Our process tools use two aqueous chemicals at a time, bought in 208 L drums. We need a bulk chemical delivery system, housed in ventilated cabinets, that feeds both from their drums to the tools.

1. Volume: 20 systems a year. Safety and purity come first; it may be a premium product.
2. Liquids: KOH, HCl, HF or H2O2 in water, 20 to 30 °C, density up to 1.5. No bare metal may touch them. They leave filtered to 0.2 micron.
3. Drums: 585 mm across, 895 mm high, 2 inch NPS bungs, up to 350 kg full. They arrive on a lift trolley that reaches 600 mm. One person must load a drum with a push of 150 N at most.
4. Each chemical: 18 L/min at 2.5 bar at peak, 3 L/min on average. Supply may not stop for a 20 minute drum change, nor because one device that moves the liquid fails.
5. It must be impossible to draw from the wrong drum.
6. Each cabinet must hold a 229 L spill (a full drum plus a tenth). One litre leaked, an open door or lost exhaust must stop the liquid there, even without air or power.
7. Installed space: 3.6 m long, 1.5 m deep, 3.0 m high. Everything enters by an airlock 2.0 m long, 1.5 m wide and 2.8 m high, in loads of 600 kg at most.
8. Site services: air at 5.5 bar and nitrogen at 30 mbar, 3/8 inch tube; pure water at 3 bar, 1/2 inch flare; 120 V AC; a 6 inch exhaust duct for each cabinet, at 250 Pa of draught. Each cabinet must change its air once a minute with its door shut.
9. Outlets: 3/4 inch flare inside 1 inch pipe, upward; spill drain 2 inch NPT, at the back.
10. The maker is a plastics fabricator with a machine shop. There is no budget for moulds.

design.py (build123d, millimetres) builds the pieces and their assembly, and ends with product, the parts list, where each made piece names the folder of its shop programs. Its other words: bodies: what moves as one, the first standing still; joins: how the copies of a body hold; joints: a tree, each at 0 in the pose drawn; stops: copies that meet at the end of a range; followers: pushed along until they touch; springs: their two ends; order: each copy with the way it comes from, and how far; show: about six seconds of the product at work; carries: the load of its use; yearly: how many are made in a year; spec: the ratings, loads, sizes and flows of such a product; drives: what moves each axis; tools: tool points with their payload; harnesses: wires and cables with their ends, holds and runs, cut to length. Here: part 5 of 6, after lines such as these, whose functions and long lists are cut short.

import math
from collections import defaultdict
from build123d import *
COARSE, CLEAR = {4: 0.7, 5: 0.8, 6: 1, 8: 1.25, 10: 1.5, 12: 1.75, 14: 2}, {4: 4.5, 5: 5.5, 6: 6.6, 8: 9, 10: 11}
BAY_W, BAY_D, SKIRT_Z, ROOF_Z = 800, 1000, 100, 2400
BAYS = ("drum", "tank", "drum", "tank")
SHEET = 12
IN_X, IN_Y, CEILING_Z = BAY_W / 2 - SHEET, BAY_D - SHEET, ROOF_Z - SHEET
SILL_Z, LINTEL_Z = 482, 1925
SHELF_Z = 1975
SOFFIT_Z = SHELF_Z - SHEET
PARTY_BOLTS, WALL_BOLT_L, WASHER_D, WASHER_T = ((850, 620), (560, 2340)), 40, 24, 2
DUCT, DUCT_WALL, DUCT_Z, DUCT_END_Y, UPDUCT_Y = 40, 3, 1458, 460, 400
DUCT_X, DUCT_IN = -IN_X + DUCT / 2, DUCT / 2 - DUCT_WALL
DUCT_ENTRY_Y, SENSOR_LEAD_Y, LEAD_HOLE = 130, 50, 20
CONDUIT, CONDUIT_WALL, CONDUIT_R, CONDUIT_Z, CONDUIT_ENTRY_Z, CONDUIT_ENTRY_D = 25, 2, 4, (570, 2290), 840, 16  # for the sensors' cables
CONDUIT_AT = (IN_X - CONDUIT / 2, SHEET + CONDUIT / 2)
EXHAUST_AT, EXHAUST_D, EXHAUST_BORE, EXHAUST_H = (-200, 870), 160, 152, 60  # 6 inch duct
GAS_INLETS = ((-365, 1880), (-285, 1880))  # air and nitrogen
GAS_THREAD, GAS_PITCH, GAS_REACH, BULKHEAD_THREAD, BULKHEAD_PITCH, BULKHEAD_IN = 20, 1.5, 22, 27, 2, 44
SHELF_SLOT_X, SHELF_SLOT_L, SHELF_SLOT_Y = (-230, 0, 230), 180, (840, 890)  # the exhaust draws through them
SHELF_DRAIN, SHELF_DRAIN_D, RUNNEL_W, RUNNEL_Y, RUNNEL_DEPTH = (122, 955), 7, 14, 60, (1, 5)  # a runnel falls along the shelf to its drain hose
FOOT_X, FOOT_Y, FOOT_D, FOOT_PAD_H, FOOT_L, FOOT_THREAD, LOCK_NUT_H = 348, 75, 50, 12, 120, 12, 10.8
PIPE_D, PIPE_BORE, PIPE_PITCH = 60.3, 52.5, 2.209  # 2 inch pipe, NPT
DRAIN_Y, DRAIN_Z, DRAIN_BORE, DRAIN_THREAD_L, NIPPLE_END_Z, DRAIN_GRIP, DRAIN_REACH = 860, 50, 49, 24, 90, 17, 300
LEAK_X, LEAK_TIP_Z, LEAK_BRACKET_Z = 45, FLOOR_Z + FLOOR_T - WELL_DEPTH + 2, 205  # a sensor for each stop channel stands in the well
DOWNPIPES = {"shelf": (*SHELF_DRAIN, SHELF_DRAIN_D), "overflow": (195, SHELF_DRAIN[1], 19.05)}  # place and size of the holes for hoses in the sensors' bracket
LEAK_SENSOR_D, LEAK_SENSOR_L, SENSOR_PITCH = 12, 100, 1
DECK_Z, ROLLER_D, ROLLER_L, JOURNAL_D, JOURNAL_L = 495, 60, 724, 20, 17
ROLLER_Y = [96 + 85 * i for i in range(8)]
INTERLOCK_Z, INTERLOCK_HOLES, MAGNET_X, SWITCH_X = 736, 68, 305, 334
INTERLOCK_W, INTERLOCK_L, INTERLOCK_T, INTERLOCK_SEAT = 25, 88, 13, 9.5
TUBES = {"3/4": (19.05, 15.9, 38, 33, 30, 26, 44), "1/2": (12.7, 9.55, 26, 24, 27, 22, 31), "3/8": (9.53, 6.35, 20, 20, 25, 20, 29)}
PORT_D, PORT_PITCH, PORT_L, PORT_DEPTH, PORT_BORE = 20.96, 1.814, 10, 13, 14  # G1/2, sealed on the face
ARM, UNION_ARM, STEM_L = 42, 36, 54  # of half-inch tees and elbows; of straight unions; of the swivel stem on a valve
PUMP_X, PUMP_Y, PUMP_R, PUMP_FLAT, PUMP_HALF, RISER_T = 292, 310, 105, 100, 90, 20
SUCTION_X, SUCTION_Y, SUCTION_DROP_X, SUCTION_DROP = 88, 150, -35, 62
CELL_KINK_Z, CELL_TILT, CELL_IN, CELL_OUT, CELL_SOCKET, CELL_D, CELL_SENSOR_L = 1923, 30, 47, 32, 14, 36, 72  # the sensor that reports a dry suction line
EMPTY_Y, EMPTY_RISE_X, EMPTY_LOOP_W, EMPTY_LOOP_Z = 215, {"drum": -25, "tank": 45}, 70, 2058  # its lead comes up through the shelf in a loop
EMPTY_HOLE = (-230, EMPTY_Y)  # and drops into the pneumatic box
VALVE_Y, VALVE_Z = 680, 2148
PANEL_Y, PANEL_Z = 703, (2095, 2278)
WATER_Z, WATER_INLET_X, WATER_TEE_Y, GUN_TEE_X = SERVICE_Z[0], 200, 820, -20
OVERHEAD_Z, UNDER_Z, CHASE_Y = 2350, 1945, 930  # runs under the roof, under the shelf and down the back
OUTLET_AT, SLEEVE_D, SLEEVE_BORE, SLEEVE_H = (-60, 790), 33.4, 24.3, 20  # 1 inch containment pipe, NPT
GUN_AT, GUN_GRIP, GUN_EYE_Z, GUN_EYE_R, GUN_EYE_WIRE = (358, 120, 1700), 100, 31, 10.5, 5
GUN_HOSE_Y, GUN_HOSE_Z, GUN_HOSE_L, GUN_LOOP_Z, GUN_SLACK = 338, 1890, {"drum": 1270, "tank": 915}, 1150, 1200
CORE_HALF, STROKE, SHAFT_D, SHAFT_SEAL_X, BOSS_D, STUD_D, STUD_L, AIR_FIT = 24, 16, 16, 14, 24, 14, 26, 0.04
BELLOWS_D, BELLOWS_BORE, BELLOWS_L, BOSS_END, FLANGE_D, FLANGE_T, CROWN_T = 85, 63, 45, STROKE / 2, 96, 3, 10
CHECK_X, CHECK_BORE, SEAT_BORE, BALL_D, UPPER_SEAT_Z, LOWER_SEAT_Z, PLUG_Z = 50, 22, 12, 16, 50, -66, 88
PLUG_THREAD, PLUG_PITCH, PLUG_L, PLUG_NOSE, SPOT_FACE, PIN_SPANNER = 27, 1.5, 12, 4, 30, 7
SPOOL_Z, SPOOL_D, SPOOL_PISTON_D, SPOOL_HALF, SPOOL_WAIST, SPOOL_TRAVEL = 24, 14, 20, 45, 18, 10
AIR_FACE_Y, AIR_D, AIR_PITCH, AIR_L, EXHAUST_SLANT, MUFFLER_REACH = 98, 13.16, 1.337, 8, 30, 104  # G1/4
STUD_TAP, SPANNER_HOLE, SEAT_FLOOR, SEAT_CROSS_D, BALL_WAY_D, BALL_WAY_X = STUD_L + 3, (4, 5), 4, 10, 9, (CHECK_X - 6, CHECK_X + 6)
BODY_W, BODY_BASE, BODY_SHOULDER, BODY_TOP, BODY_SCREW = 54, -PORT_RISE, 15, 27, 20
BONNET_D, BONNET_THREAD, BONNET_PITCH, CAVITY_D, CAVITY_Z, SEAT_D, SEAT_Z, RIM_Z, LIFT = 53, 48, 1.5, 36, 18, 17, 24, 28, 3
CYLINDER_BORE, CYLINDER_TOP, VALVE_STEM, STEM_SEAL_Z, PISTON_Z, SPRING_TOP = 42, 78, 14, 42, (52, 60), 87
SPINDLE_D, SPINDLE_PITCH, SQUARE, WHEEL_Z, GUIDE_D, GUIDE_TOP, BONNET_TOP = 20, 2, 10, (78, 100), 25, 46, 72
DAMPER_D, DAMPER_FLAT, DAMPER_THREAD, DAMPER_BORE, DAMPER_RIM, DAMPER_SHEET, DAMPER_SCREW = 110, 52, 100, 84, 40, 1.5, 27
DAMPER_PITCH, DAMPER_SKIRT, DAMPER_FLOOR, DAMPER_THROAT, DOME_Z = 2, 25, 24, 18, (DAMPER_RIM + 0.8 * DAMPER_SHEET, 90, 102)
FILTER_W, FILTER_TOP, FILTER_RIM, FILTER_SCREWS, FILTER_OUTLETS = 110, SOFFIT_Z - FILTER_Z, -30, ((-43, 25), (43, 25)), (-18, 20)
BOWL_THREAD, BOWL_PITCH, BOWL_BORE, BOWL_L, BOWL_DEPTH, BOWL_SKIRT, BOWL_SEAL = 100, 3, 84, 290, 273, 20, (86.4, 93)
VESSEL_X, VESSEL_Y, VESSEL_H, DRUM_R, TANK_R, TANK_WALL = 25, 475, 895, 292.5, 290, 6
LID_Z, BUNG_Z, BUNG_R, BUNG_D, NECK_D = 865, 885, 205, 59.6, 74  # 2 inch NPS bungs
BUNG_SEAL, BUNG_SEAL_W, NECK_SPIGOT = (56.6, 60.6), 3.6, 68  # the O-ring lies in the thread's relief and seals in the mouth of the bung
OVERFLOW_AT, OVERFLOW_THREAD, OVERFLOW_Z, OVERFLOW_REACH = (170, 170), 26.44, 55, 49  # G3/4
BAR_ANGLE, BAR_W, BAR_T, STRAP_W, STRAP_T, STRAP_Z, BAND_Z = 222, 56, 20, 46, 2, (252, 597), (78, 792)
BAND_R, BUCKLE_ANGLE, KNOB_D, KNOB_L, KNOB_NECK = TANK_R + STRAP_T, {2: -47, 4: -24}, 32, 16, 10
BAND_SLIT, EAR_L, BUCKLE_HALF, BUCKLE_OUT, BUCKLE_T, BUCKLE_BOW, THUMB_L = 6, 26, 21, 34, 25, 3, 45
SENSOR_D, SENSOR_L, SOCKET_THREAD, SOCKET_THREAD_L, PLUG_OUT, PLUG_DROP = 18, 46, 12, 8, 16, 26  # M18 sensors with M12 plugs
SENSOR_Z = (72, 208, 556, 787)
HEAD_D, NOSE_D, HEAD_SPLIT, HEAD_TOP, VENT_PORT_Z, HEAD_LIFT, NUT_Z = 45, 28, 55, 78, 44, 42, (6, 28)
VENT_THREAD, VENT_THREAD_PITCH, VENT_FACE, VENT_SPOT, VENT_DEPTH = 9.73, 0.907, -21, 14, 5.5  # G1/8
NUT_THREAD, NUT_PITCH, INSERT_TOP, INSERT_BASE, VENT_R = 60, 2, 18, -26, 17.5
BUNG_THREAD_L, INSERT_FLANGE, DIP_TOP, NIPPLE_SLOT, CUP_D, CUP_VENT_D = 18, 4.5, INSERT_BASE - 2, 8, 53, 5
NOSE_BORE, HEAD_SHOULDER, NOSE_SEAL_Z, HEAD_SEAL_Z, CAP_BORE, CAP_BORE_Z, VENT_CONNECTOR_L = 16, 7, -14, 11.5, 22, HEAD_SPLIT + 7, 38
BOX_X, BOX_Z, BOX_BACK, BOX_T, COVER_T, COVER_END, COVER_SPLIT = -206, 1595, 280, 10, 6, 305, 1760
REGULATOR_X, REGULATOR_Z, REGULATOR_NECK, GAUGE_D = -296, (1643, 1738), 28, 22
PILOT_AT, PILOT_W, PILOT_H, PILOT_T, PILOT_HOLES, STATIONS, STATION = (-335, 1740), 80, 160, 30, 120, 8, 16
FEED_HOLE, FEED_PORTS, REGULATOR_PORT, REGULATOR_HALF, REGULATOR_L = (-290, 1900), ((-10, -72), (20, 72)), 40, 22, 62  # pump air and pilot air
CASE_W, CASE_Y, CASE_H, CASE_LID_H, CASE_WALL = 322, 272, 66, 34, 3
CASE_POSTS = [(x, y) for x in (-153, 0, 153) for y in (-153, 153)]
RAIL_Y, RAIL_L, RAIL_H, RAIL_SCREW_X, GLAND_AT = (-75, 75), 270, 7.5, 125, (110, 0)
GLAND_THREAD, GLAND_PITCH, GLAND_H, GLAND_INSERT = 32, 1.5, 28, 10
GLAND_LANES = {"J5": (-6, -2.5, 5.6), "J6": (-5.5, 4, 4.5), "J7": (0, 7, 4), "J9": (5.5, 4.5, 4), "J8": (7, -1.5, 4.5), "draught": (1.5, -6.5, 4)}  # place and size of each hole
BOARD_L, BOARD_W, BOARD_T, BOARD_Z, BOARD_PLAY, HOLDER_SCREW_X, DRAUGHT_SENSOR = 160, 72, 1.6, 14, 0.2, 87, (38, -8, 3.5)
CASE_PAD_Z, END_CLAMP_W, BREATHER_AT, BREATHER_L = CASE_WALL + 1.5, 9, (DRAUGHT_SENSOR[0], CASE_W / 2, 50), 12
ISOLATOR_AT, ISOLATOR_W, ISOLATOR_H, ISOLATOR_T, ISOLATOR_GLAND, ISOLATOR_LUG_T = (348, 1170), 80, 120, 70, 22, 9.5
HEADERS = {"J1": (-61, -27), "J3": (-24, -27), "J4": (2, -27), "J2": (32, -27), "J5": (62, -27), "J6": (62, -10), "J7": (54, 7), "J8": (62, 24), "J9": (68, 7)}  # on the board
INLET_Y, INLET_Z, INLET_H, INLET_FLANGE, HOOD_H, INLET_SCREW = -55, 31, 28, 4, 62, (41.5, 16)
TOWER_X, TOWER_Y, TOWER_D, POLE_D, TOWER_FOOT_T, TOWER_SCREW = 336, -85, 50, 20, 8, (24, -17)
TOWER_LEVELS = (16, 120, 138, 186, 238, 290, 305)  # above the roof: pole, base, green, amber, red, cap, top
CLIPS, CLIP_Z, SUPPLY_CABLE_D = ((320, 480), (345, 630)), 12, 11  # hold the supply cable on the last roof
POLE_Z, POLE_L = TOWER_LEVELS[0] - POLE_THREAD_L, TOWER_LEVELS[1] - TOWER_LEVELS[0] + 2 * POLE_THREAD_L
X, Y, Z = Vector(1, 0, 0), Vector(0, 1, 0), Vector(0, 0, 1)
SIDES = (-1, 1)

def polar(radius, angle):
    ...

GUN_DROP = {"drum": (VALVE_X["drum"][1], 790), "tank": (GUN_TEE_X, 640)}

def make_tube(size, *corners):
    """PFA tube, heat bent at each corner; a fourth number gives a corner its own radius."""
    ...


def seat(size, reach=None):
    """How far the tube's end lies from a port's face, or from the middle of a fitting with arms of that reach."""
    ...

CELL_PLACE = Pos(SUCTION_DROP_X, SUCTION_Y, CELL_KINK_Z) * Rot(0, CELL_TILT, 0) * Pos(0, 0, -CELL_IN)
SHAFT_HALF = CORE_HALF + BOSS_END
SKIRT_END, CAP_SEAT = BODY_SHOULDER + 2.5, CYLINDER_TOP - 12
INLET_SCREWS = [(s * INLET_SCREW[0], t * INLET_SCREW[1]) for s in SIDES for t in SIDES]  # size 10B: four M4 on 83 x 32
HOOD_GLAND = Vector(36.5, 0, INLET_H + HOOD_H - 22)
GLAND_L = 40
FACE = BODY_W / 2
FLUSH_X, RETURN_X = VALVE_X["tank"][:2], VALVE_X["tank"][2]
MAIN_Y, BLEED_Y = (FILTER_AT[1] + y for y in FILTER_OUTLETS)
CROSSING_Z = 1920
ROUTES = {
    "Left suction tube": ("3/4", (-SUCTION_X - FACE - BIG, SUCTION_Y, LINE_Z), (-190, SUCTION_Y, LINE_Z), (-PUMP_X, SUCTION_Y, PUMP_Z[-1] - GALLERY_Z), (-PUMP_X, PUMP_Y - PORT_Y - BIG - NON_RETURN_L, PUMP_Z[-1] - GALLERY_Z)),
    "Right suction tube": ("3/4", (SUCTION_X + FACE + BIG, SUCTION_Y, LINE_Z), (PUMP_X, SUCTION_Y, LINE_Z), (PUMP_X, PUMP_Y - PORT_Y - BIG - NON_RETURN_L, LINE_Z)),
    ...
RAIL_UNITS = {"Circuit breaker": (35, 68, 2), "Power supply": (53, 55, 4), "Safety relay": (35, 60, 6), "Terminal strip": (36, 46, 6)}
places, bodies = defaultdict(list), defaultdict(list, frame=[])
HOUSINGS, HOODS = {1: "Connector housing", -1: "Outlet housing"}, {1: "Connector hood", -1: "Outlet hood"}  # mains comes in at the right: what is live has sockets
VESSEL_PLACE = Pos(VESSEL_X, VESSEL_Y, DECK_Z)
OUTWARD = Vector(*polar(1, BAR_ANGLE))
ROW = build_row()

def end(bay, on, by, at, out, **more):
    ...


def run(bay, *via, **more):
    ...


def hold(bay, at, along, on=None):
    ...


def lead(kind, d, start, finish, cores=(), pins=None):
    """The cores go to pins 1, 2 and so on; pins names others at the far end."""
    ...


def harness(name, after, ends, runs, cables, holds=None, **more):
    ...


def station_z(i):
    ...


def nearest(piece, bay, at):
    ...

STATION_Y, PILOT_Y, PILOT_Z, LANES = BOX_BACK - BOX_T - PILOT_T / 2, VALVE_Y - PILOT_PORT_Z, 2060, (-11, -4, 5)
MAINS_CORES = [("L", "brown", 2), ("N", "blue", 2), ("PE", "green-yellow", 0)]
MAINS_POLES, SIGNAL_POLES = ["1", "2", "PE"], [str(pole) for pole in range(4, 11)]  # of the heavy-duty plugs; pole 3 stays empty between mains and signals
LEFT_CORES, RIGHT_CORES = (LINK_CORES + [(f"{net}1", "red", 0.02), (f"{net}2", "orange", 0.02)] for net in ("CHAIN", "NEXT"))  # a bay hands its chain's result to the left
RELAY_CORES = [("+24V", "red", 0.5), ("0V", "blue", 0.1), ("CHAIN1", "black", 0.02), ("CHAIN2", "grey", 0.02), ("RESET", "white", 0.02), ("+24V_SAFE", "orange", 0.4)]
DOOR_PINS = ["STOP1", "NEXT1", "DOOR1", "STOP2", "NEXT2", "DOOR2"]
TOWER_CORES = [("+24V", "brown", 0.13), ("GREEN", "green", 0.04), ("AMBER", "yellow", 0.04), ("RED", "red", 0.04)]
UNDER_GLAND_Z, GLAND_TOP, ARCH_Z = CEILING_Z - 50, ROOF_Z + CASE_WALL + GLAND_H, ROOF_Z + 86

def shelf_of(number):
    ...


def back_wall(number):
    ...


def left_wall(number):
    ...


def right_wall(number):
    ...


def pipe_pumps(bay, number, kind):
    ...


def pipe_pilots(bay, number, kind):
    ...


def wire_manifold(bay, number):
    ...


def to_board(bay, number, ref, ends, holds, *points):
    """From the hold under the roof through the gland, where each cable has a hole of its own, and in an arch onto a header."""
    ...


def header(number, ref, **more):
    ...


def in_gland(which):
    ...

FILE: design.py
def wire_sensors(bay, number, kind):
    (low, high), after = CONDUIT_Z, f"Interlock board-{number}"

    def under_roof(ref, track, ends, holds):
        x, y = TOWER_X + 12 * track, CASE_Y + 12 * (track - 1)
        holds["roof"] = hold(bay, (x, 165 + 28 * track, CEILING_Z - GLAND_LANES[ref][2] / 2 - 0.4), Y, roof_of(number))
        return to_board(bay, number, ref, ends, holds, (x, y, CEILING_Z - 18), (GLAND_AT[0] + 90, y, UNDER_GLAND_Z))

    def in_conduit(at, track, start, *points):
        return run(bay, start, 0, *points, (*at, high + 30), (TOWER_X + 12 * track, 90, CEILING_Z - 5), "roof", dressed=True, **{"in": f"Cable conduit-{number}"})

    y, z = TOWER_Y - 3, ROOF_Z + TOWER_SCREW[1]
    ends = {"tower": end(bay, f"Tower body-{number}", "lead", (TOWER_X, y, ROOF_Z + POLE_Z + POLE_L), -Z)}
    holds = {"wall": hold(bay, (TOWER_X, SHEET / 2, z), Y) | {"by": f"Front wall-{number}"}}
    way = run(bay, "tower", 0, (TOWER_X, y, ROOF_Z + POLE_Z - 1), (TOWER_X, -6, z), "wall", 0, (TOWER_X, 40, z), (TOWER_X, 110, CEILING_Z - 2.7), "roof", dressed=True)
    harness(f"Tower cable {number}", after, ends, [way, under_roof("J8", 0, ends, holds)], [lead("4x0.25 cable", 4.5, "tower", "board", TOWER_CORES)], holds)

    at, feed = (CONDUIT_AT[0] - 5, CONDUIT_AT[1] - 3), "NEXT" if kind == "drum" else "STOP"
    ends, holds = {"door": end(bay, f"Door switch-{number}", "lead", (SWITCH_X, SHEET + INTERLOCK_T / 2, INTERLOCK_Z + INTERLOCK_L / 2), Z)}, {}
    way = in_conduit(at, 1, "door", (SWITCH_X, SHEET + INTERLOCK_T / 2, CONDUIT_ENTRY_Z - 20), (*at, CONDUIT_ENTRY_Z + 4))
    cores = [(f"{feed}1", "brown", 0.02), ("DOOR1", "white", 0.02), (f"{feed}2", "blue", 0.02), ("DOOR2", "black", 0.02)]
    cable = lead("4x0.25 cable", 4.5, "door", "board", cores, [DOOR_PINS.index(net) + 1 for net, _, _ in cores])
    harness(f"Door cable {number}", after, ends, [way, under_roof("J6", 1, ends, holds)], [cable], holds)

    for i, (s, ref, letter) in enumerate(zip(SIDES, ("J7", "J9"), "ab")):
        at, wall, z, sensor = (CONDUIT_AT[0] + 4, CONDUIT_AT[1] + 4 * s), IN_X - 2.4, DECK_Z + 25 - 4 * s, f"Leak sensor-{2 * number - 1 + i}"
        ends = {"sensor": end(bay, sensor, "lead", (s * LEAK_X, DRAIN_Y, LEAK_TIP_Z + LEAK_SENSOR_L), Z)}
        holds = {place: hold(bay, (wall, y, z), -Y, right_wall(number)) for place, y in (("rear", ROLLER_Y[-1]), ("middle", ROLLER_Y[4]), ("front", ROLLER_Y[0]))}
        runs = [run(bay, "sensor", 0, (s * LEAK_X, DRAIN_Y, SILL_Z - 150), (wall, DRAIN_Y, z), "rear", 0, "middle", 0, "front", dressed=True),
                in_conduit(at, 3 - i, "front", (*at, z)), under_roof(ref, 3 - i, ends, holds)]
        harness(f"Leak cable {number}{letter}", after, ends, runs, [lead("3x0.25 cable", 4, "sensor", "board", sensor_cores(f"DRY{i + 1}"))], holds)


def pipe_draught_sensor(bay, number):
    """One hose ends in the gland, open to the cabinet; the other on the box's breather, open to the room."""
    (x, y), (u, v, height), board = in_gland("draught"), DRAUGHT_SENSOR, f"Interlock board-{number}"
    low, high = ((u, CASE_Y + RAIL_Y[1] + v + 2.5 * s, ROOF_Z + CASE_PAD_Z + BOARD_Z + BOARD_T + height) for s in SIDES)
    breather = Vector(BREATHER_AT) + (0, CASE_Y - BREATHER_L, ROOF_Z)
    for name, barb, far, length, via in (("Draught", low, end(bay, f"Roof gland-{number}", "fitting", (x, y, GLAND_TOP), Z), 166, ((u + x) / 2 - 5, (low[1] + y) / 2 - 8, ARCH_Z)),
                                         ("Room", high, end(bay, f"Roof box-{number}", "fitting", breather, -Y), 105, (u, high[1] + 25, breather.Z + 5))):
        harness(f"{name} hose {number}", board, {"sensor": end(bay, board, "fitting", barb, Z), "tap": far}, [run(bay, "sensor", length, via, "tap")], [lead("white PU hose", 4, "sensor", "tap")])


def wire_roof_box(bay, number):
    """Mains wires are sleeved where they pass those of 24 V."""
    case = bay.within(Pos(0, CASE_Y, ROOF_Z))
    front, ends, runs, wires = RAIL_Y[0] - 67, {}, [], []

    def clamps(piece, side, poles):
        width, height, count = RAIL_UNITS[piece]
        unit = (case.at.inverse() * places[piece][number - 1]).position
        spots = [unit + Vector(width * ((pole - 0.5) / count - 0.5), 45 * side, height - 26) for pole in poles]
        return end(case, f"{piece}-{number}", "ferrule", (spots[0] + spots[-1]) / 2, Y * side, pins={str(i): case.point(spot) for i, spot in enumerate(spots, 1)})

    def inlet(side, y, poles):
        spots = {pole: case.point((side * CASE_W / 2, INLET_Y + y + 4.5 * (i - (len(poles) - 1) / 2), INLET_Z)) for i, pole in enumerate(poles)}
        return end(case, f"{HOUSINGS[side]}-{number}", "ferrule", (side * CASE_W / 2, INLET_Y + y, INLET_Z), X * -side, pins=spots)

    def loom(name, start, finish, cores, size, *via, **more):
        ends.update({name + " a": start, name + " b": finish})
        runs.append(run(case, name + " a", 0, *via, name + " b", dressed=True, **more))
        pins = (one.get("pins", range(1, len(cores) + 1)) for one in (start, finish))
        wires.extend([net, f"{name} a.{a}", f"{name} b.{b}", f"{size} mm2 {colour}", amps] for (net, colour, amps), a, b in zip(cores, *pins))

    def above(ref):
        return HEADERS[ref][0], RAIL_Y[1] + HEADERS[ref][1], 72

    loom("left mains", inlet(-1, -18, MAINS_POLES), clamps("Terminal strip", -1, (1, 3, 5)), MAINS_CORES, 1, (-110, -73, 31), (-110, front, 20), (63, front, 20), cover="sleeve")
    loom("right mains", inlet(1, -18, MAINS_POLES), clamps("Terminal strip", 1, (1, 3, 5)), MAINS_CORES, 1, (100, -73, 31), (92, -40, 45), (88, -6, 45), (63, -6, 31), cover="sleeve")
    loom("breaker", clamps("Terminal strip", -1, (2, 4)), clamps("Circuit breaker", -1, (1, 2)), MAINS_CORES[:2], 1, (63, front, 42), (-62, front, 54))
    loom("primary", clamps("Circuit breaker", 1, (1, 2)), clamps("Power supply", 1, (1, 2)), [("L1", "brown", 0.6), ("N1", "blue", 0.6)], 1, (-62, -3, 54), (-31, -3, 41), cover="sleeve")
    loom("secondary", clamps("Power supply", 1, (3, 4)), header(number, "J3"), [("+24V_IN", "red", 1), ("0V", "blue", 1)], 0.75, (-6, -5, 40), (-15, 20, 72), above("J3"))
    loom("relay", clamps("Safety relay", 1, range(1, 7)), header(number, "J4"), RELAY_CORES, 0.5, (26, 0, 45), (15, 20, 72), above("J4"))
    loom("left link", inlet(-1, 14, SIGNAL_POLES), header(number, "J1"), LEFT_CORES, 0.5, (-125, -41, 31), (-110, 48, 72), above("J1"), cover="twisted")
    loom("right link", inlet(1, 14, SIGNAL_POLES), header(number, "J2"), RIGHT_CORES, 0.5, (130, -41, 31), (120, -41, 65), (50, -30, 72), above("J2"), cover="twisted")
    harness(f"Box wiring {number}", f"Interlock board-{number}", ends, runs, [], wires=wires)

def pipe_air(bay, number):
    (x, z), y, (low, high) = GAS_INLETS[0], SHEET + REGULATOR_PORT, REGULATOR_Z
    pumps, pilots = (f"Regulator body-{2 * number - 1 + i}" for i in range(2))
    left, right, back = REGULATOR_X - REGULATOR_HALF, REGULATOR_X + REGULATOR_HALF, SHEET + REGULATOR_L
    zones = [end(bay, f"Pilot manifold-{number}", "fitting", (PILOT_AT[0] + u, BOX_BACK - BOX_T - PILOT_T, PILOT_AT[1] + v), -Y) for u, v in FEED_PORTS]
    ends = {"wall": end(bay, f"Gas bulkhead-{2 * number - 1}", "fitting", (x, BAY_D - GAS_REACH, z), -Y), "in": end(bay, pilots, "fitting", (left, y, high), -X),
            "through": end(bay, pilots, "fitting", (right, y, high), X), "on": end(bay, pumps, "fitting", (right, y, low), X),
            "pump out": end(bay, pumps, "fitting", (REGULATOR_X, back, low), Y), "pump zone": zones[0], "pilot out": end(bay, pilots, "fitting", (REGULATOR_X, back, high), Y), "pilot zone": zones[1]}
    holds = {"side": hold(bay, (4.5 - IN_X, 680, z), -Y, left_wall(number)), "box": hold(bay, (FEED_HOLE[0], BOX_BACK - BOX_T / 2, FEED_HOLE[1]), -Y) | {"by": f"Pneumatic box back-{number}"}}
    runs = [run(bay, "wall", 305, "side", 430, (-310, 450, z), "box", 375, (-330, 120, 1880), (-365, y, 1790), "in"), run(bay, "through", 155, (right + 48, y, (low + high) / 2), "on"),
            run(bay, "pump out", 185, "pump zone"), run(bay, "pilot out", 200, "pilot zone")]
    pairs = ("wall", "in"), ("through", "on"), ("pump out", "pump zone"), ("pilot out", "pilot zone")
    harness(f"Air supply {number}", f"Tower body-{number}", ends, runs, [lead("white PU hose", 8, *pair) for pair in pairs], holds)


def roof_of(number):
    return f"{BAYS[number - 1].capitalize()} bay roof-{(number + 1) // 2}"


def pipe_nitrogen(bay, number, kind):
    vent, (x, z) = (VESSEL_X + VENT_FACE - VENT_CONNECTOR_L, VESSEL_Y - BUNG_R, DECK_Z + BUNG_Z + VENT_PORT_Z), GAS_INLETS[1]
    loop = [(-110, 290, 1490), (-110, 450, 1570), (-210, 720, 1440), (-260, 860, 1600)] if kind == "drum" else [(-65, 280, 1480), (-70, 400, 1560), (-230, 800, 1700)]
    harness(f"Nitrogen {number}", f"Suction coil-{number}",
            {"head": end(bay, nearest("Vent connector", bay, vent), "fitting", vent, -X), "wall": end(bay, f"Gas bulkhead-{2 * number}", "fitting", (x, BAY_D - GAS_REACH, z), -Y)},
            [run(bay, "head", 1585 if kind == "drum" else 975, *loop, "wall")], [lead("white PFA hose", 6.35, "head", "wall")])


def pipe_gun(bay, number, kind):
    """The hose hangs in a loop on the right wall, so that the gun reaches head and sump."""
    (x, y), (d, *_, socket, _), wall, under = GUN_DROP[kind], TUBES["3/8"], IN_X - 5.5, SOFFIT_Z - 5.5
    if kind == "drum":
        at = (RETURN_X, VALVE_Y, VALVE_Z + FACE + seat("3/8"))
        source, over = end(bay, nearest("Gun hose connector", bay, at), "fitting", at, Z), [(x, VALVE_Y + 10, WATER_Z), (x, (VALVE_Y + y) / 2, WATER_Z + 35), (x, y, PANEL_Z[1])]
    else:
        at = (GUN_TEE_X, VALVE_Y, WATER_Z - seat("3/8", ARM))
        source, over = end(bay, nearest("Water manifold", bay, at), "fitting", at, -Z), []
    ends = {"source": source, "gun": end(bay, f"Rinse gun-{number}", "fitting", Vector(GUN_AT) - Z * (GUN_GRIP - socket), -Z)}
    holds = {"shelf": hold(bay, (260, GUN_HOSE_Y, under), X, shelf_of(number)), "wall": hold(bay, (wall, GUN_HOSE_Y, under - 120), -Z, right_wall(number))}
    runs = [run(bay, "source", GUN_HOSE_L[kind], *over, (x, y, SHELF_Z + 30), (x, y, UNDER_Z), (x, y - 70, GUN_HOSE_Z), (x + 30, MAIN_Y, GUN_HOSE_Z), "shelf", 195, "wall"),
            run(bay, "wall", GUN_SLACK, (GUN_AT[0], (GUN_HOSE_Y + GUN_AT[1]) / 2, GUN_LOOP_Z), "gun")]
    harness(f"Gun hose {number}", f"Suction coil-{number}", ends, runs, [lead("white PFA hose", d, "source", "gun")], holds)


def sensor_input(bay, number, i, **more):
    return end(bay, f"Pilot manifold-{number}", "M8 3", (INPUT_X, STATION_Y - 60, station_z(2 * i)), -Y, keyed="cable markers", **more)


def sensor_cores(net):
    return [("+24V", "brown", 0.03), ("0V", "blue", 0.03), (net, "black", 0.01)]


def wire_empty_sensor(bay, number, kind):
    """Its lead rises through the shelf, loops over, runs along the shelf and drops into the pneumatic box."""
    x, y, (drop_x, _), lying = EMPTY_RISE_X[kind], EMPTY_Y, EMPTY_HOLE, SHELF_Z + 2.4
    at = (CELL_PLACE * Pos(CELL_SENSOR_L + PLUG_OUT, PLUG_DROP, 0)).position
    ends = {"sensor": end(bay, f"Empty sensor-{number}", "M12 4", at, Y, drawn=nearest("Sensor plug", bay, at), fitted_in_place=True), "input": sensor_input(bay, number, 3, fitted_in_place=True)}
    holds = {"shelf": hold(bay, (drop_x + 80, y, lying), -X, shelf_of(number)), "box": hold(bay, (drop_x, y, SOFFIT_Z - BOX_T / 2), -Z) | {"by": f"Pneumatic box top-{number}"}}
    r = EMPTY_LOOP_W / 2
    loop = [(x - r + u, y, EMPTY_LOOP_Z - r + v) for u, v in (polar(r, 45 * i) for i in range(5))]
    runs = [run(bay, "sensor", 0, (at.X, y, at.Z), (x, y, UNDER_Z), *loop, (x - 2 * r, y, lying), "shelf", 0, (drop_x + 55, y, lying), (drop_x + 25, y, lying + 25), (drop_x, y, lying + 15), "box", dressed=True),
            run(bay, "box", 0, (drop_x, y, CROSSING_Z), (INPUT_X + 25, 115, station_z(8)), (INPUT_X, 115, station_z(6)), "input", dressed=True)]
    harness(f"Empty cable {number}", f"Tower body-{number}", ends, runs, [lead("3x0.25 cable", 4, "sensor", "input", sensor_cores("EMPTY"))], holds)


INPUT_X, LEVEL_TIE_Z = PILOT_AT[0] - 25, 1300
LEVEL_LOOPS = {2: {0: (515, 0), 2: (935, 635), 3: (935, 820)}, 4: {1: (560, 0), 2: (930, 645), 3: (1080, 545)}}  # lowest point and free length of each sensor's cable


def wire_levels(bay, number):
    ends, cables = {}, []
    holds = {"wall": hold(bay, (5 - IN_X, SENSOR_LEAD_Y, LEVEL_TIE_Z), Z, left_wall(number)), "box": hold(bay, (DUCT_X, SENSOR_LEAD_Y, BOX_Z + 30), Z)}
    runs = [run(bay, "wall", 326, (DUCT_X, SENSOR_LEAD_Y, DUCT_Z), (DUCT_X, SENSOR_LEAD_Y, BOX_Z), "box", dressed=True)]
    for i, (level, (low, length)) in enumerate(LEVEL_LOOPS[number].items()):
        at = VESSEL_PLACE.position + OUTWARD * (BAND_R + SENSOR_L + PLUG_OUT) + Z * (SENSOR_Z[level] - PLUG_DROP)
        ends[f"b{i}"] = end(bay, nearest("Level sensor", bay, at), "M12 4", at, -Z, drawn=nearest("Sensor plug", bay, at), keyed="cable markers")
        ends[f"in{i}"] = sensor_input(bay, number, i)
        loop = (-255, 215, min(low + 45, at.Z - 22)), (-305, 150, low), (-362, 80, low + 45)
        if i:
            runs.append(run(bay, f"b{i}", length, *loop, "wall"))
        else:
            holds["foot"] = hold(bay, (3 - IN_X, SENSOR_LEAD_Y, low + 140), Z, left_wall(number))
            runs += [run(bay, "b0", length, *loop, "foot", dressed=True), run(bay, "foot", LEVEL_TIE_Z - low - 138, "wall")]
        runs.append(run(bay, "box", 140 + 22 * i, f"in{i}"))
        cables.append(lead("3x0.34 cable", 4.7, f"b{i}", f"in{i}", sensor_cores(f"LEVEL{i + 1}")))
    harness(f"Level cables {number}", f"Suction coil-{number}", ends, runs, cables, holds)


def downpipe(bay, number, name, which, after, start, d, lengths, *via):
    """A hose that runs down the back wall and empties through the leak sensors' bracket."""
    (x, y, hole), bracket = DOWNPIPES[which], f"Leak sensor bracket-{number}"
    ends, tail = {"top": start, "sump": end(bay, bracket, "fitting", (x, y, LEAK_BRACKET_Z + SHEET), Z)}, []
    holds = {place: hold(bay, (x, IN_Y - d / 2 - 0.5, z), -Z, back_wall(number)) for place, z in (("high", start["at"][2] - 350), ("low", CONDUIT_Z[0]))}
    if hole == d:
        holds["bracket"] = hold(bay, (x, y, LEAK_BRACKET_Z + SHEET / 2), -Z) | {"by": bracket}
        ends["sump"], tail = {"by": "open", "at": bay.point((x, y, LEAK_BRACKET_Z - 25)), "out": [0, 0, 1]}, ["bracket", 25 + SHEET / 2]
    harness(f"{name} {number}", after, ends, [run(bay, "top", lengths[0], *via, "high", lengths[1], "low", 362, *tail, "sump")], [lead("white PFA hose", d, "top", "sump")], holds)


def pipe_shelf_drain(bay, number):
    downpipe(bay, number, "Shelf drain", "shelf", f"Tower body-{number}", end(bay, shelf_of(number), "fitting", (*SHELF_DRAIN, SOFFIT_Z), -Z), TUBES["1/2"][0], (365, 1050))


def pipe_tank_reliefs(bay, number):
    """Liquid overflows to the sump; gas leaves the fill head by a hose that ends in the exhaust duct."""
    after, at = f"Suction coil-{number}", VESSEL_PLACE.position + (*OVERFLOW_AT, LID_Z + OVERFLOW_Z) + Y * seat("3/4", OVERFLOW_REACH)
    downpipe(bay, number, "Overflow hose", "overflow", after, end(bay, f"Overflow valve-{number // 2}", "fitting", at, Y), TUBES["3/4"][0], (550, 500), (at.X, DRAIN_Y + 40, at.Z - 90))
    vent, (x, y) = (VESSEL_X + VENT_FACE - VENT_CONNECTOR_L, VESSEL_Y + BUNG_R, DECK_Z + BUNG_Z + VENT_PORT_Z), EXHAUST_AT
    rim = y + EXHAUST_BORE / 2 - 3.7
    ends = {"head": end(bay, f"Vent relief valve-{number // 2}", "fitting", vent, -X), "duct": {"by": "open", "at": bay.point((x, rim, ROOF_Z + EXHAUST_H)), "out": [0, 0, -1]}}
    holds = {"slot": hold(bay, (x, SHELF_SLOT_Y[1] - 3.7, SHELF_Z), Z, shelf_of(number)), "collar": hold(bay, (x, rim, ROOF_Z), Z, f"Exhaust collar-{number}")}
    harness(f"Tank vent {number}", after, ends, [run(bay, "head", 675, (-120, 720, 1500), (-170, 880, 1800), "slot", 445, (x, rim, PANEL_Z[1]), "collar", EXHAUST_H, "duct")], [lead("white PFA hose", 6.35, "head", "duct")], holds)


def link_boxes():
    x, y, lying = CASE_W / 2 + HOOD_GLAND.Z, CASE_Y + INLET_Y + HOOD_GLAND.X + GLAND_L, ROOF_Z + 6
    after, last, edge = "Main isolator-1", len(BAYS), IN_X - 15

    def hood(number, s):
        return end(ROW[number], f"{HOUSINGS[s]}-{number}", "heavy-duty 10", (s * x, y, ROOF_Z + INLET_Z), Y, drawn=f"{HOODS[s]}-{number}", amps=16, keyed="pins at one end, sockets at the other")

    def cable(kind, cores):
        return [{"kind": kind, "d": SUPPLY_CABLE_D, "from": "a", "to": "b", "cores": [[net, pole, pole, colour, amps] for (net, colour, amps), pole in zip(cores, MAINS_POLES + SIGNAL_POLES)]}]

    hybrid, flex = "white 10x0.75 screened twisted pair 600 V hybrid cable", cable("white 3x2.5 600 V cable", MAINS_CORES)
    handed_on = [(a if a == b else f"{a}>{b}", colour, amps) for (a, colour, amps), (b, _, _) in zip(RIGHT_CORES, LEFT_CORES)]
    for number in range(1, last):
        harness(f"Link cable {number}", after, {"a": hood(number, 1), "b": hood(number + 1, -1)}, [run(ROW[number], "a", 585, (BAY_W / 2, y + 190, lying), "b")], cable(hybrid, MAINS_CORES + handed_on))
    bay = ROW[1]
    harness("Controller cable", after, {"a": hood(1, -1), "b": {"by": "open", "at": bay.point((-edge, BAY_D, lying)), "out": [0, -1, 0]}}, [run(bay, "a", 325, "roof", 445, "b")],
            cable(hybrid, MAINS_CORES + LEFT_CORES), {"roof": hold(bay, (-edge, 560, lying), Y, roof_of(1))})
    bay, (u, z), v = ROW[last], ISOLATOR_AT, BAY_D + ISOLATOR_T / 3
    glands = {s: end(bay, after, "lead", (u, v, z + s * (ISOLATOR_H / 2 + ISOLATOR_GLAND)), Z * s) for s in SIDES}
    holds = {f"clip{i}": hold(bay, (*at, ROOF_Z + CLIP_Z), Y) | {"by": f"Cable clip-{i}"} for i, at in enumerate(CLIPS, 1)} | {"roof": hold(bay, (edge, 940, lying), Y, roof_of(last))}
    holds |= {f"back{i}": hold(bay, (u, BAY_D + 6, at), -Z, back_wall(last)) for i, at in enumerate((2250, 1850, 1450))}
    runs = [run(bay, "a", 215, "clip1", 155, "clip2", 314, "roof", 255, (edge, BAY_D + 30, lying), "back0", 402, "back1", 402, "back2", 200, "b")]
    harness("Supply cable", after, {"a": hood(last, 1), "b": glands[1]}, runs, flex, holds)
    harness("Mains cable", after, {"a": glands[-1], "b": {"by": "open", "at": bay.point((u, v, z - 300)), "out": [0, 0, 1]}}, [run(bay, "a", 220, "b")], flex)


def wire_row():
    for (number, bay), kind in zip(ROW.items(), BAYS):
        pipe_pumps(bay, number, kind)
        pipe_pilots(bay, number, kind)
        pipe_air(bay, number)
        wire_manifold(bay, number)
        wire_sensors(bay, number, kind)
        wire_empty_sensor(bay, number, kind)
        wire_roof_box(bay, number)
        pipe_draught_sensor(bay, number)
        pipe_nitrogen(bay, number, kind)
        pipe_gun(bay, number, kind)
        pipe_shelf_drain(bay, number)
        if kind == "tank":
            wire_levels(bay, number)
            pipe_tank_reliefs(bay, number)
    link_boxes()


wire_row()


def copies(piece, shape=None):
    shape = shape or make_tube(*ROUTES[piece])
    return [at * shape for at in places[piece]]


WHITE, NATURAL, MILKY, PALE = "#f2f1f4 plastic", "#e6e9f4 plastic", "#d8dae4 plastic", "#c8cde4 plastic"
BLACK, GREY, SLATE, RED, BEIGE = "black plastic", "#b4b8c6 plastic", "#565a66 plastic", "#781420 plastic", "#c8b89c plastic"
TINTED, SMOKED, DARK, GASKET = "#b4bcec clear", "#141c48 clear", "#1c2240 translucent plastic", "#8e9cc4 plastic"
STEEL, CAST_GREY = "stainless steel", "#9c9ea2 paint"
COATED = "#3e6a58 paint"  # fluoropolymer, against the fumes
HINGE = "offset plastic hinge 76 x 46 with a stop at 120 degrees"
REGULATOR = "air pressure regulator 0.5 to 8.5 bar, with a gauge built into its detented knob"
TOWER = "three-tier LED signal tower 50 mm, 24 V 3 W"


def male(d, pitch, start, end, is_male=True):
    """A thread between two points, or between two heights on the piece's z axis."""
    start, end = (list(p) if isinstance(p, tuple) else [0, 0, p] for p in (start, end))
    return {"male": is_male, "d": d, "pitch": pitch, "from": start, "to": end}


def female(d, pitch, start, end):
    return male(d, pitch, start, end, False)


def described(material, finish, threads, more):
    return {"material": material, "finish": finish, **({"threads": list(threads)} if threads else {}), **more}


def made(name, material, finish, *threads, **more):
    return name, {"folder": name.lower().replace(" ", "_"), **described(material, finish, threads, more)}


def bought(name, what, material, finish, grams, *threads, **more):
    return name, {"bought": what, "grams": grams, **described(material, finish, threads, more)}


def standard(name, what, material="stainless steel 316", finish=STEEL, **more):
    return name, {"bought": what, "material": material, "finish": finish, **more}


PORT_THREAD = male(PORT_D, PORT_PITCH, 0, -PORT_L)
SUCTION_THREADS = [male(PORT_D, PORT_PITCH, (s * (SUCTION_X - FACE), 0, 0), (s * (SUCTION_X - FACE + PORT_L), 0, 0)) for s in SIDES]
CYLINDER_THREADS = [female(BONNET_THREAD, BONNET_PITCH, SKIRT_END, BODY_TOP - 1), female(BONNET_THREAD, BONNET_PITCH, CYLINDER_TOP, CAP_SEAT + 2)]
CAP_THREAD = male(BONNET_THREAD, BONNET_PITCH, CYLINDER_TOP - 2.5, CAP_SEAT + 2)
INSERT_THREADS = [male(BUNG_D, PIPE_PITCH, -BUNG_SEAL_W, -BUNG_THREAD_L), male(NUT_THREAD, NUT_PITCH, INSERT_FLANGE + 3, INSERT_TOP)]
CASE_THREADS = [female(6, 2, (x, y, CASE_H), (x, y, CASE_H - 16)) for x, y in CASE_POSTS]
CASE_THREADS += [female(4, 0.7, *((s * (CASE_W / 2 - deep), INLET_Y + s * u, INLET_Z + v) for deep in (0, 9))) for s in SIDES for u, v in INLET_SCREWS]

PIECES = [
    made("Frame side", "stainless steel 304", STEEL),
    made("Frame cross", "stainless steel 304", STEEL),
    bought("Levelling foot", "levelling foot M12 x 120 with lock nut, pad 50, 8 kN", "stainless steel 304", "#6e6a62 paint", 245, male(FOOT_THREAD, COARSE[FOOT_THREAD], SKIRT_Z, FOOT_L)),
    standard("Floor bolt", "ISO4017 M10x40"),
    made("Sump floor", "PP", WHITE),
    made("Drain nipple", "PP", WHITE, male(PIPE_D, PIPE_PITCH, 0, DRAIN_THREAD_L)),
    bought("Sump valve", "drain ball valve 2 inch NPT with inlet elbow", "PP", WHITE, 800, female(PIPE_D, PIPE_PITCH, (0, DRAIN_REACH, 0), (0, DRAIN_REACH - DRAIN_GRIP, 0)),
           female(PIPE_D, PIPE_PITCH, NIPPLE_END_Z + DRAIN_GRIP - DRAIN_Z, NIPPLE_END_Z - DRAIN_Z)),
    made("Left end wall", "PP", WHITE),
    made("Right end wall", "PP", WHITE),
    made("Left party wall", "PP", WHITE),
    made("Right party wall", "PP", WHITE),
    made("Drum bay back wall", "PP", WHITE),
    made("Tank bay back wall", "PP", WHITE),
    made("Front wall", "PP", WHITE),
    made("Drum bay roof", "PP", WHITE),
    made("Tank bay roof", "PP", WHITE),
    made("Pump shelf", "PP", WHITE),
    made("Twin pump shelf", "PP", WHITE),
    made("Valve panel", "PP", WHITE),
    made("Roller rail", "PP", WHITE),
    made("Bearing strip", "PTFE", WHITE),
    made("Back stop", "PP", WHITE),
    made("Pump riser", "PP", WHITE),
    made("Leak sensor bracket", "PP", WHITE),
    made("Drain valve bracket", "PP", WHITE),
    made("Wall duct", "PP", WHITE),
    made("Rising duct", "PP", WHITE),
    made("Cable conduit", "PP", WHITE),
    made("Gun hook", "PP", WHITE),
    made("Regulator pad", "PP", WHITE),
    made("Exhaust collar", "PP", WHITE),
    made("Outlet sleeve", "PP", WHITE),
    made("Outlet cover", "PP", WHITE),
    standard("Cover O-ring", "ORING 33x2", "rubber FFKM", "black rubber"),
    made("Deck roller", "PVC", "#2f2b3a plastic"),
    bought("Wall bolt", "hexagon flange screw M8 x 40, all plastic", "PVDF", MILKY, 6, male(8, 1.25, 0, WASHER_T - WALL_BOLT_L)),
    bought("Wall nut", "hexagon flange nut M8, all plastic", "PVDF", MILKY, 3, female(8, 1.25, 0, WASHER_T + 6.8)),
    bought("Blanking plug", "push-in blanking plug 14", "HDPE", MILKY, 3),
    bought("Long blanking plug", "push-in blanking plug 14 x 22", "HDPE", MILKY, 5),
    bought("Gas bulkhead", "bulkhead union for 3/8 inch tube, M20", "PVDF", MILKY, 18, male(GAS_THREAD, GAS_PITCH, 0, -SHEET)),
    bought("Flare bulkhead", "flare bulkhead union 1/2 inch with clamp nuts, M27", "PFA", MILKY, 62, male(BULKHEAD_THREAD, BULKHEAD_PITCH, 0, -SHEET)),
    bought("Leak sensor", "optical liquid sensor M12, 24 V 0.5 W", "PFA", MILKY, 35, male(LEAK_SENSOR_D, SENSOR_PITCH, 10, LEAK_SENSOR_L - 10)),
    made("Door", "PVC", TINTED),
    made("Window", "PVC", TINTED),
    made("Door gasket", "foam", GASKET),
    made("Window gasket", "foam", GASKET),
    made("Drip strip", "PVC", SMOKED),
    standard("Pane screw", "ISO7045 M6x20"),
    bought("Hinge wall leaf", HINGE, "PP", WHITE, 34),
    bought("Hinge door leaf", HINGE, "PP", WHITE, 17),
    standard("Hinge screw", "ISO10642 M5x20", "PVDF", WHITE),
    standard("Long hinge screw", "ISO10642 M5x35", "PVDF", WHITE),
    made("Latch knob", "PVC", BLACK),
    made("Latch pawl", "PVC", BLACK),
    standard("Set screw", "ISO4026 M4x6"),
    made("Door handle", "stainless steel 304", "#101c9c paint"),
    bought("Door switch", "coded magnetic safety switch 88 x 25, 24 V 0.25 W", "PBT-GF30", GREY, 60),
    bought("Door magnet", "coded magnet actuator 88 x 25 on its 15 mm spacer", "PBT-GF30", GREY, 95),
    standard("Small screw", "ISO7045 M4x16"),
    standard("Magnet screw", "ISO7045 M4x30"),
    made("Pump core", "PP", PALE, female(PLUG_THREAD, PLUG_PITCH, (0, AIR_FACE_Y, SPOOL_Z), (0, AIR_FACE_Y - PLUG_L + PLUG_NOSE, SPOOL_Z))),
    made("Pump housing", "PP", PALE, *[female(PLUG_THREAD, PLUG_PITCH, (CHECK_X, 0, s * PUMP_FLAT), (CHECK_X, 0, s * (PLUG_Z + PLUG_NOSE))) for s in SIDES]),
    made("Tension ring", "stainless steel 316", STEEL),
    made("Tapped tension ring", "stainless steel 316", STEEL),
    standard("Tie bolt", "ISO4762 M8x160", finish=COATED),
    made("Bellows", "PTFE", WHITE, female(STUD_D, COARSE[STUD_D], BOSS_END, BOSS_END + STUD_TAP)),
    made("Pump shaft", "PEEK", BEIGE, *[male(STUD_D, COARSE[STUD_D], s * (SHAFT_HALF + 3), s * (SHAFT_HALF + STUD_L)) for s in SIDES]),
    made("Shuttle spool", "PEEK", BEIGE),
    made("Screw plug", "PTFE", PALE, male(PLUG_THREAD, PLUG_PITCH, PLUG_NOSE, PLUG_L)),
    made("Suction seat", "PTFE", PALE, male(PLUG_THREAD, PLUG_PITCH, 1 - PLUG_L, -PLUG_NOSE)),
    standard("Check ball", "BALL 16", "PTFE", WHITE, rattles=True),
    standard("Shaft O-ring", "ORING 13x2", "rubber FFKM", "black rubber"),
    standard("Spool O-ring", "ORING 16x2", "rubber FKM", "black rubber"),
    standard("Gallery O-ring", "ORING 16x2.5", "rubber FFKM", "black rubber"),
    bought("Air elbow", "push-in elbow G1/4 for 8 mm hose", "PBT-GF30", "#4a4e5c plastic", 16, male(AIR_D, AIR_PITCH, 0, -AIR_L)),
    bought("Pump muffler", "porous muffler G1/4, short", "HDPE", WHITE, 3, male(AIR_D, AIR_PITCH, 0, -AIR_L)),
    standard("Pump screw", "ISO4762 M8x30"),
    standard("Long pump screw", "ISO4762 M8x50"),
    made("Valve body", "PTFE", MILKY, male(BONNET_THREAD, BONNET_PITCH, SKIRT_END, BODY_TOP)),
    made("Valve diaphragm", "PTFE", WHITE, flexible=True),
    made("Valve cylinder", "PP", "#1c161c plastic", *CYLINDER_THREADS),
    made("Outlet valve cylinder", "PP", MILKY, *CYLINDER_THREADS, folder="valve_cylinder"),
    made("Valve piston", "PVDF", WHITE),
    made("Valve spring", "stainless steel 304", COATED),
    made("Valve cap", "PP", "#1c161c plastic", CAP_THREAD),
    made("Indicator cap", "PP", MILKY, CAP_THREAD),
    made("Valve indicator", "PP", RED),
    standard("Stem O-ring", "ORING 13.5x2", "rubber FFKM", "black rubber"),
    standard("Piston O-ring", "ORING 38x2.5", "rubber FFKM", "black rubber"),
    made("Valve bonnet", "PVDF", WHITE, CYLINDER_THREADS[0], female(SPINDLE_D, SPINDLE_PITCH, BONNET_TOP, GUIDE_TOP + LIFT)),
    made("Valve spindle", "PP", RED, male(SPINDLE_D, SPINDLE_PITCH, GUIDE_TOP + 3, WHEEL_Z[0])),
    made("Handwheel", "PVDF", WHITE),
    standard("Valve screw", "ISO4762 M5x25"),
    *[made(f"{kind} damper base", "PTFE", WHITE, male(DAMPER_THREAD, DAMPER_PITCH, DAMPER_SKIRT, DAMPER_RIM)) for kind in ("Single", "Twin")],
    made("Damper diaphragm", "rubber FFKM", "black rubber"),
    made("Damper dome", "PVDF", WHITE, female(DAMPER_THREAD, DAMPER_PITCH, DAMPER_SKIRT, DAMPER_RIM)),
    bought("Charging valve", "gas charging valve G1/8 with cap", "stainless steel 316", STEEL, 16, male(VENT_THREAD, VENT_THREAD_PITCH, 0, -8)),
    made("Filter head", "PP", MILKY, female(BOWL_THREAD, BOWL_PITCH, FILTER_RIM - BOWL_SKIRT, FILTER_RIM)),
    made("Filter bowl", "PP", MILKY, male(BOWL_THREAD, BOWL_PITCH, 0, -BOWL_SKIRT - 4)),
    made("Bowl floor", "PP", MILKY),
    bought("Filter cartridge", "pleated PTFE filter cartridge, 10 inch, 222 spigot, bowl-locking lugs, 0.2 micron", "PFA", WHITE, 450),
    standard("Bowl O-ring", "ORING 88x2.5", "rubber FFKM", "black rubber"),
    standard("Filter screw", "ISO4762 M8x40"),
    bought("Large connector", "flare connector 3/4 inch x G1/2 with face seal and clamp nut", "PFA", MILKY, 45, PORT_THREAD),
    bought("Small connector", "flare connector 1/2 inch x G1/2 with face seal and clamp nut", "PFA", MILKY, 28, PORT_THREAD),
    bought("Gun hose connector", "flare connector 3/8 inch x G1/2 with face seal and clamp nut", "PFA", MILKY, 24, PORT_THREAD),
    bought("Suction check valve", "check valve, 3/4 inch flare to G1/2, with face seal and clamp nut", "PFA", MILKY, 70, PORT_THREAD),
    bought("Water check valve", "check valve, G1/2 to 1/2 inch flare, with face seal and clamp nut", "PFA", MILKY, 42, PORT_THREAD),
    bought("Union elbow", "flare union elbow 1/2 inch with clamp nuts", "PFA", MILKY, 48),
    bought("Union tee", "flare union tee 1/2 inch with clamp nuts", "PFA", MILKY, 68),
    bought("Reducing union", "flare reducing union 3/4 x 1/2 inch with clamp nuts", "PFA", MILKY, 56),
    bought("Outlet union", "flare union 3/4 inch with clamp nuts", "PFA", MILKY, 72),
    bought("Suction elbow", "flare elbow 3/4 inch x G1/2 with face seal and clamp nut", "PFA", MILKY, 85, SUCTION_THREADS[0]),
    bought("Suction tee", "flare branch tee 3/4 inch x G1/2 with face seal and clamp nut", "PFA", MILKY, 110, *SUCTION_THREADS),
    bought("Swivel elbow", "flare swivel elbow 1/2 inch x G1/2 with face seal and clamp nuts", "PFA", MILKY, 60, PORT_THREAD),
    bought("Water branch", "close-coupled flare run tee and elbow 1/2 inch with clamp nuts", "PFA", MILKY, 110, PORT_THREAD),
    bought("Return branch", "close-coupled flare elbow and tee 1/2 inch with clamp nuts", "PFA", MILKY, 95, PORT_THREAD),
    bought("Water manifold", "close-coupled flare double tee 1/2 x 3/8 inch with clamp nuts", "PFA", MILKY, 115),
    bought("Suction coil", "heat-set coiled hose 3/4 inch, three turns of 185", "PFA", MILKY, 430, flexible=True),
    bought("Rinse gun", "pure-water rinse gun with a 3/8 inch flare clamp nut", "PTFE", MILKY, 230),
    bought("Back-pressure regulator", "back-pressure regulator 0.5 to 4 bar, 1/2 inch flare ends with clamp nuts", "PTFE", WHITE, 620),
    bought("Bridge adapter", "reducing pipe adapter, 1 inch male NPT x 2 inch spigot", "PVC", SLATE, 190, male(SLEEVE_D, PIPE_PITCH, 0, -SHEET)),
    bought("Bridge bend", "long-radius socket bend 2 inch", "PVC", SLATE, 270),
    made("Bridge pipe", "PVC", SLATE),
    bought("Drum", "tight-head drum 208 L, two 2 inch NPS bungs, one plugged", "HDPE", NATURAL, 9500, female(BUNG_D, PIPE_PITCH, (0, -BUNG_R, BUNG_Z - BUNG_SEAL_W), (0, -BUNG_R, LID_Z))),
    made("Tank shell", "PP", NATURAL),
    made("Tank floor", "PP", NATURAL),
    made("Tank lid", "PP", NATURAL),
    made("Tank neck", "PP", NATURAL, female(BUNG_D, PIPE_PITCH, BUNG_Z - LID_Z - BUNG_SEAL_W, 0)),
    bought("Overflow valve", "angle relief valve 70 mbar, G3/4 x 3/4 inch flare, with face seal and clamp nut", "PP", NATURAL, 110, male(OVERFLOW_THREAD, PORT_PITCH, 0, -SHEET)),
    made("Tank strap", "PP", MILKY),
    made("Clamp band", "PP", MILKY),
    made("Band buckle", "PP", MILKY),
    bought("Thumb screw", "star-knob screw M8 x 45, knob 32, all plastic", "PEEK", "#6a5650 plastic", 18, male(8, 1.25, 0, -THUMB_L)),
    made("Sensor bar", "PP", PALE),
    bought("Level sensor", "capacitive level sensor M18, 24 V 0.4 W", "PBT-GF30", GREY, 35, male(SENSOR_D, SENSOR_PITCH, 0, BAR_T), male(SOCKET_THREAD, SENSOR_PITCH, SENSOR_L, SENSOR_L + SOCKET_THREAD_L)),
    bought("Sensor plug", "angled M12 cable plug, 4 poles", "PA6", "#2c2026 plastic", 12, female(SOCKET_THREAD, SENSOR_PITCH, 0, SOCKET_THREAD_L + 0.5)),
    bought("Empty sensor", "in-line capacitive liquid sensor 3/4 inch with tube stub and clamp nut, 24 V 0.4 W", "PFA", MILKY, 150, male(SOCKET_THREAD, SENSOR_PITCH, (CELL_SENSOR_L, 0, 0), (CELL_SENSOR_L + SOCKET_THREAD_L, 0, 0))),
    made("Bung insert", "PFA", MILKY, *INSERT_THREADS),
    made("Second bung insert", "PFA", MILKY, *INSERT_THREADS),
    made("Foam cup", "PFA", MILKY),
    made("Dip tube", "PFA", MILKY),
    standard("Bung O-ring", "ORING 56x2.5", "rubber FFKM", "black rubber"),
    made("Head body", "PFA", MILKY),
    made("Head cap", "PFA", MILKY),
    made("Key ring", "PP", RED),
    made("Second key ring", "PP", RED),
    made("Ring nut", "PP", MILKY, female(NUT_THREAD, NUT_PITCH, NUT_Z[0], INSERT_TOP + 4)),
    made("Poppet", "PTFE", WHITE),
    bought("Poppet spring", "PFA-coated compression spring 1.5 x 15, free length 56", "stainless steel 316", MILKY, 5),
    made("Spring retainer", "PFA", MILKY),
    standard("Head O-ring", "ORING 42x2", "rubber FFKM", "black rubber"),
    standard("Nose O-ring", "ORING 25x2", "rubber FFKM", "black rubber"),
    bought("Vent connector", "check valve, 1/4 inch flare to G1/8", "PFA", MILKY, 12, male(VENT_THREAD, VENT_THREAD_PITCH, 0, -4)),
    bought("Vent relief valve", "relief valve 40 mbar, G1/8 to 1/4 inch flare", "PFA", MILKY, 12, male(VENT_THREAD, VENT_THREAD_PITCH, 0, -4)),
    made("Pneumatic box front", "PVC", DARK),
    made("Pneumatic box back", "PVC", DARK),
    made("Pneumatic box top", "PVC", DARK),
    made("Pneumatic box floor", "PVC", DARK),
    made("Pneumatic box lower cover", "PVC", SMOKED),
    made("Pneumatic box upper cover", "PVC", SMOKED),
    standard("Box screw", "ISO4762 M5x20"),
    standard("Long box screw", "ISO4762 M5x30"),
    bought("Regulator body", REGULATOR, "PBT-GF30", WHITE, 205, male(REGULATOR_NECK, 1, 0, 20)),
    bought("Regulator knob", REGULATOR, "acetal (POM)", "#1446d2 plastic", 30),
    bought("Regulator nut", "panel nut M28 x 1", "acetal (POM)", BLACK, 14, female(REGULATOR_NECK, 1, 0, 19)),
    bought("Pilot manifold", "solenoid pilot manifold, eight 3/2 stations, the last in a supply zone of its own, four sensor inputs, bus node, 24 V 8 W", "aluminium 6061-T6", "#30343e plastic", 900, *[female(5, 0.8, (0, s * PILOT_HOLES / 2, 0), (0, s * PILOT_HOLES / 2, 12)) for s in SIDES]),
    bought("Pilot silencer", "porous muffler G1/4, long", "HDPE", SLATE, 9, male(AIR_D, AIR_PITCH, 0, -AIR_L)),
    bought("Roof box", "enclosure base 322 x 322 x 66, IP65, with a breather barb", "PC V0", "#e2e2e4 plastic", 750, *CASE_THREADS),
    bought("Roof box lid", "smoked enclosure lid 322 x 322 x 34", "PC V0", "#36383e translucent plastic", 540),
    bought("Lid screw", "enclosure lid screw 6 x 46", "PA6", BLACK, 4, male(6, 2, -CASE_LID_H, -CASE_LID_H - 12)),
    bought("Roof gland", "multiple cable gland M32 with face seal", "PVDF", GREY, 38, male(GLAND_THREAD, GLAND_PITCH, 0, -SHEET - CASE_WALL)),
    bought("Mounting rail", "top-hat rail 35 x 7.5 x 270", "galvanised steel DX51D", "zinc steel", 100),
    standard("Rail screw", "ISO7045 M4x12"),
    bought("Circuit breaker", "two-pole circuit breaker and isolator 120 V 2 A", "PA6 V0", GREY, 220),
    bought("Power supply", "rail power supply 120 V AC to 24 V DC 60 W", "PC V0", SLATE, 190),
    bought("Safety relay", "two-channel safety relay with reset input and 1 A output, 24 V 2 W", "PA6 V0", GREY, 180),
    bought("Terminal strip", "six rail terminals 2.5 mm2, bridged in pairs, the last pair earthing the rail, with end clamp", "PA6 V0", GREY, 80),
    bought("End clamp", "snap-on end clamp with a locking screw, for top-hat rail", "PA6 V0", GREY, 10),
    bought("Board holder", "snap-in tray for a 160 x 72 board, with screw flanges", "PA6 V0", "#3c7850 plastic", 55),
    made("Interlock board", "FR4", "#1e6438 plastic"),
    bought("Connector housing", "heavy-duty connector 10B, bulkhead housing with pin insert 10 + PE and lever clamp", "aluminium A380", CAST_GREY, 140),

    bought("Outlet housing", "heavy-duty connector 10B, bulkhead housing with socket insert 10 + PE and lever clamp", "aluminium A380", CAST_GREY, 140),
    bought("Connector hood", "heavy-duty connector 10B, side-entry hood with socket insert 10 + PE and gland", "aluminium A380", CAST_GREY, 220),
    bought("Outlet hood", "heavy-duty connector 10B, side-entry hood with pin insert 10 + PE and gland", "aluminium A380", CAST_GREY, 220),
    standard("Connector screw", "ISO4762 M4x12"),
    bought("Main isolator", "enclosed two-pole main switch 120 V with 6 A fuses, earth terminal, cable glands and padlockable handle, IP65", "PC V0", GREY, 420),
    bought("Cable clip", "weld-on clip for 11 mm cable", "PP", WHITE, 4),
    bought("Tower bracket", "wall foot for a signal tower", "PA6-GF30", BLACK, 110, female(POLE_D, 1.5, (0, TOWER_Y, TOWER_LEVELS[0]), (0, TOWER_Y, POLE_Z))),
    standard("Tower screw", "ISO7045 M5x20"),
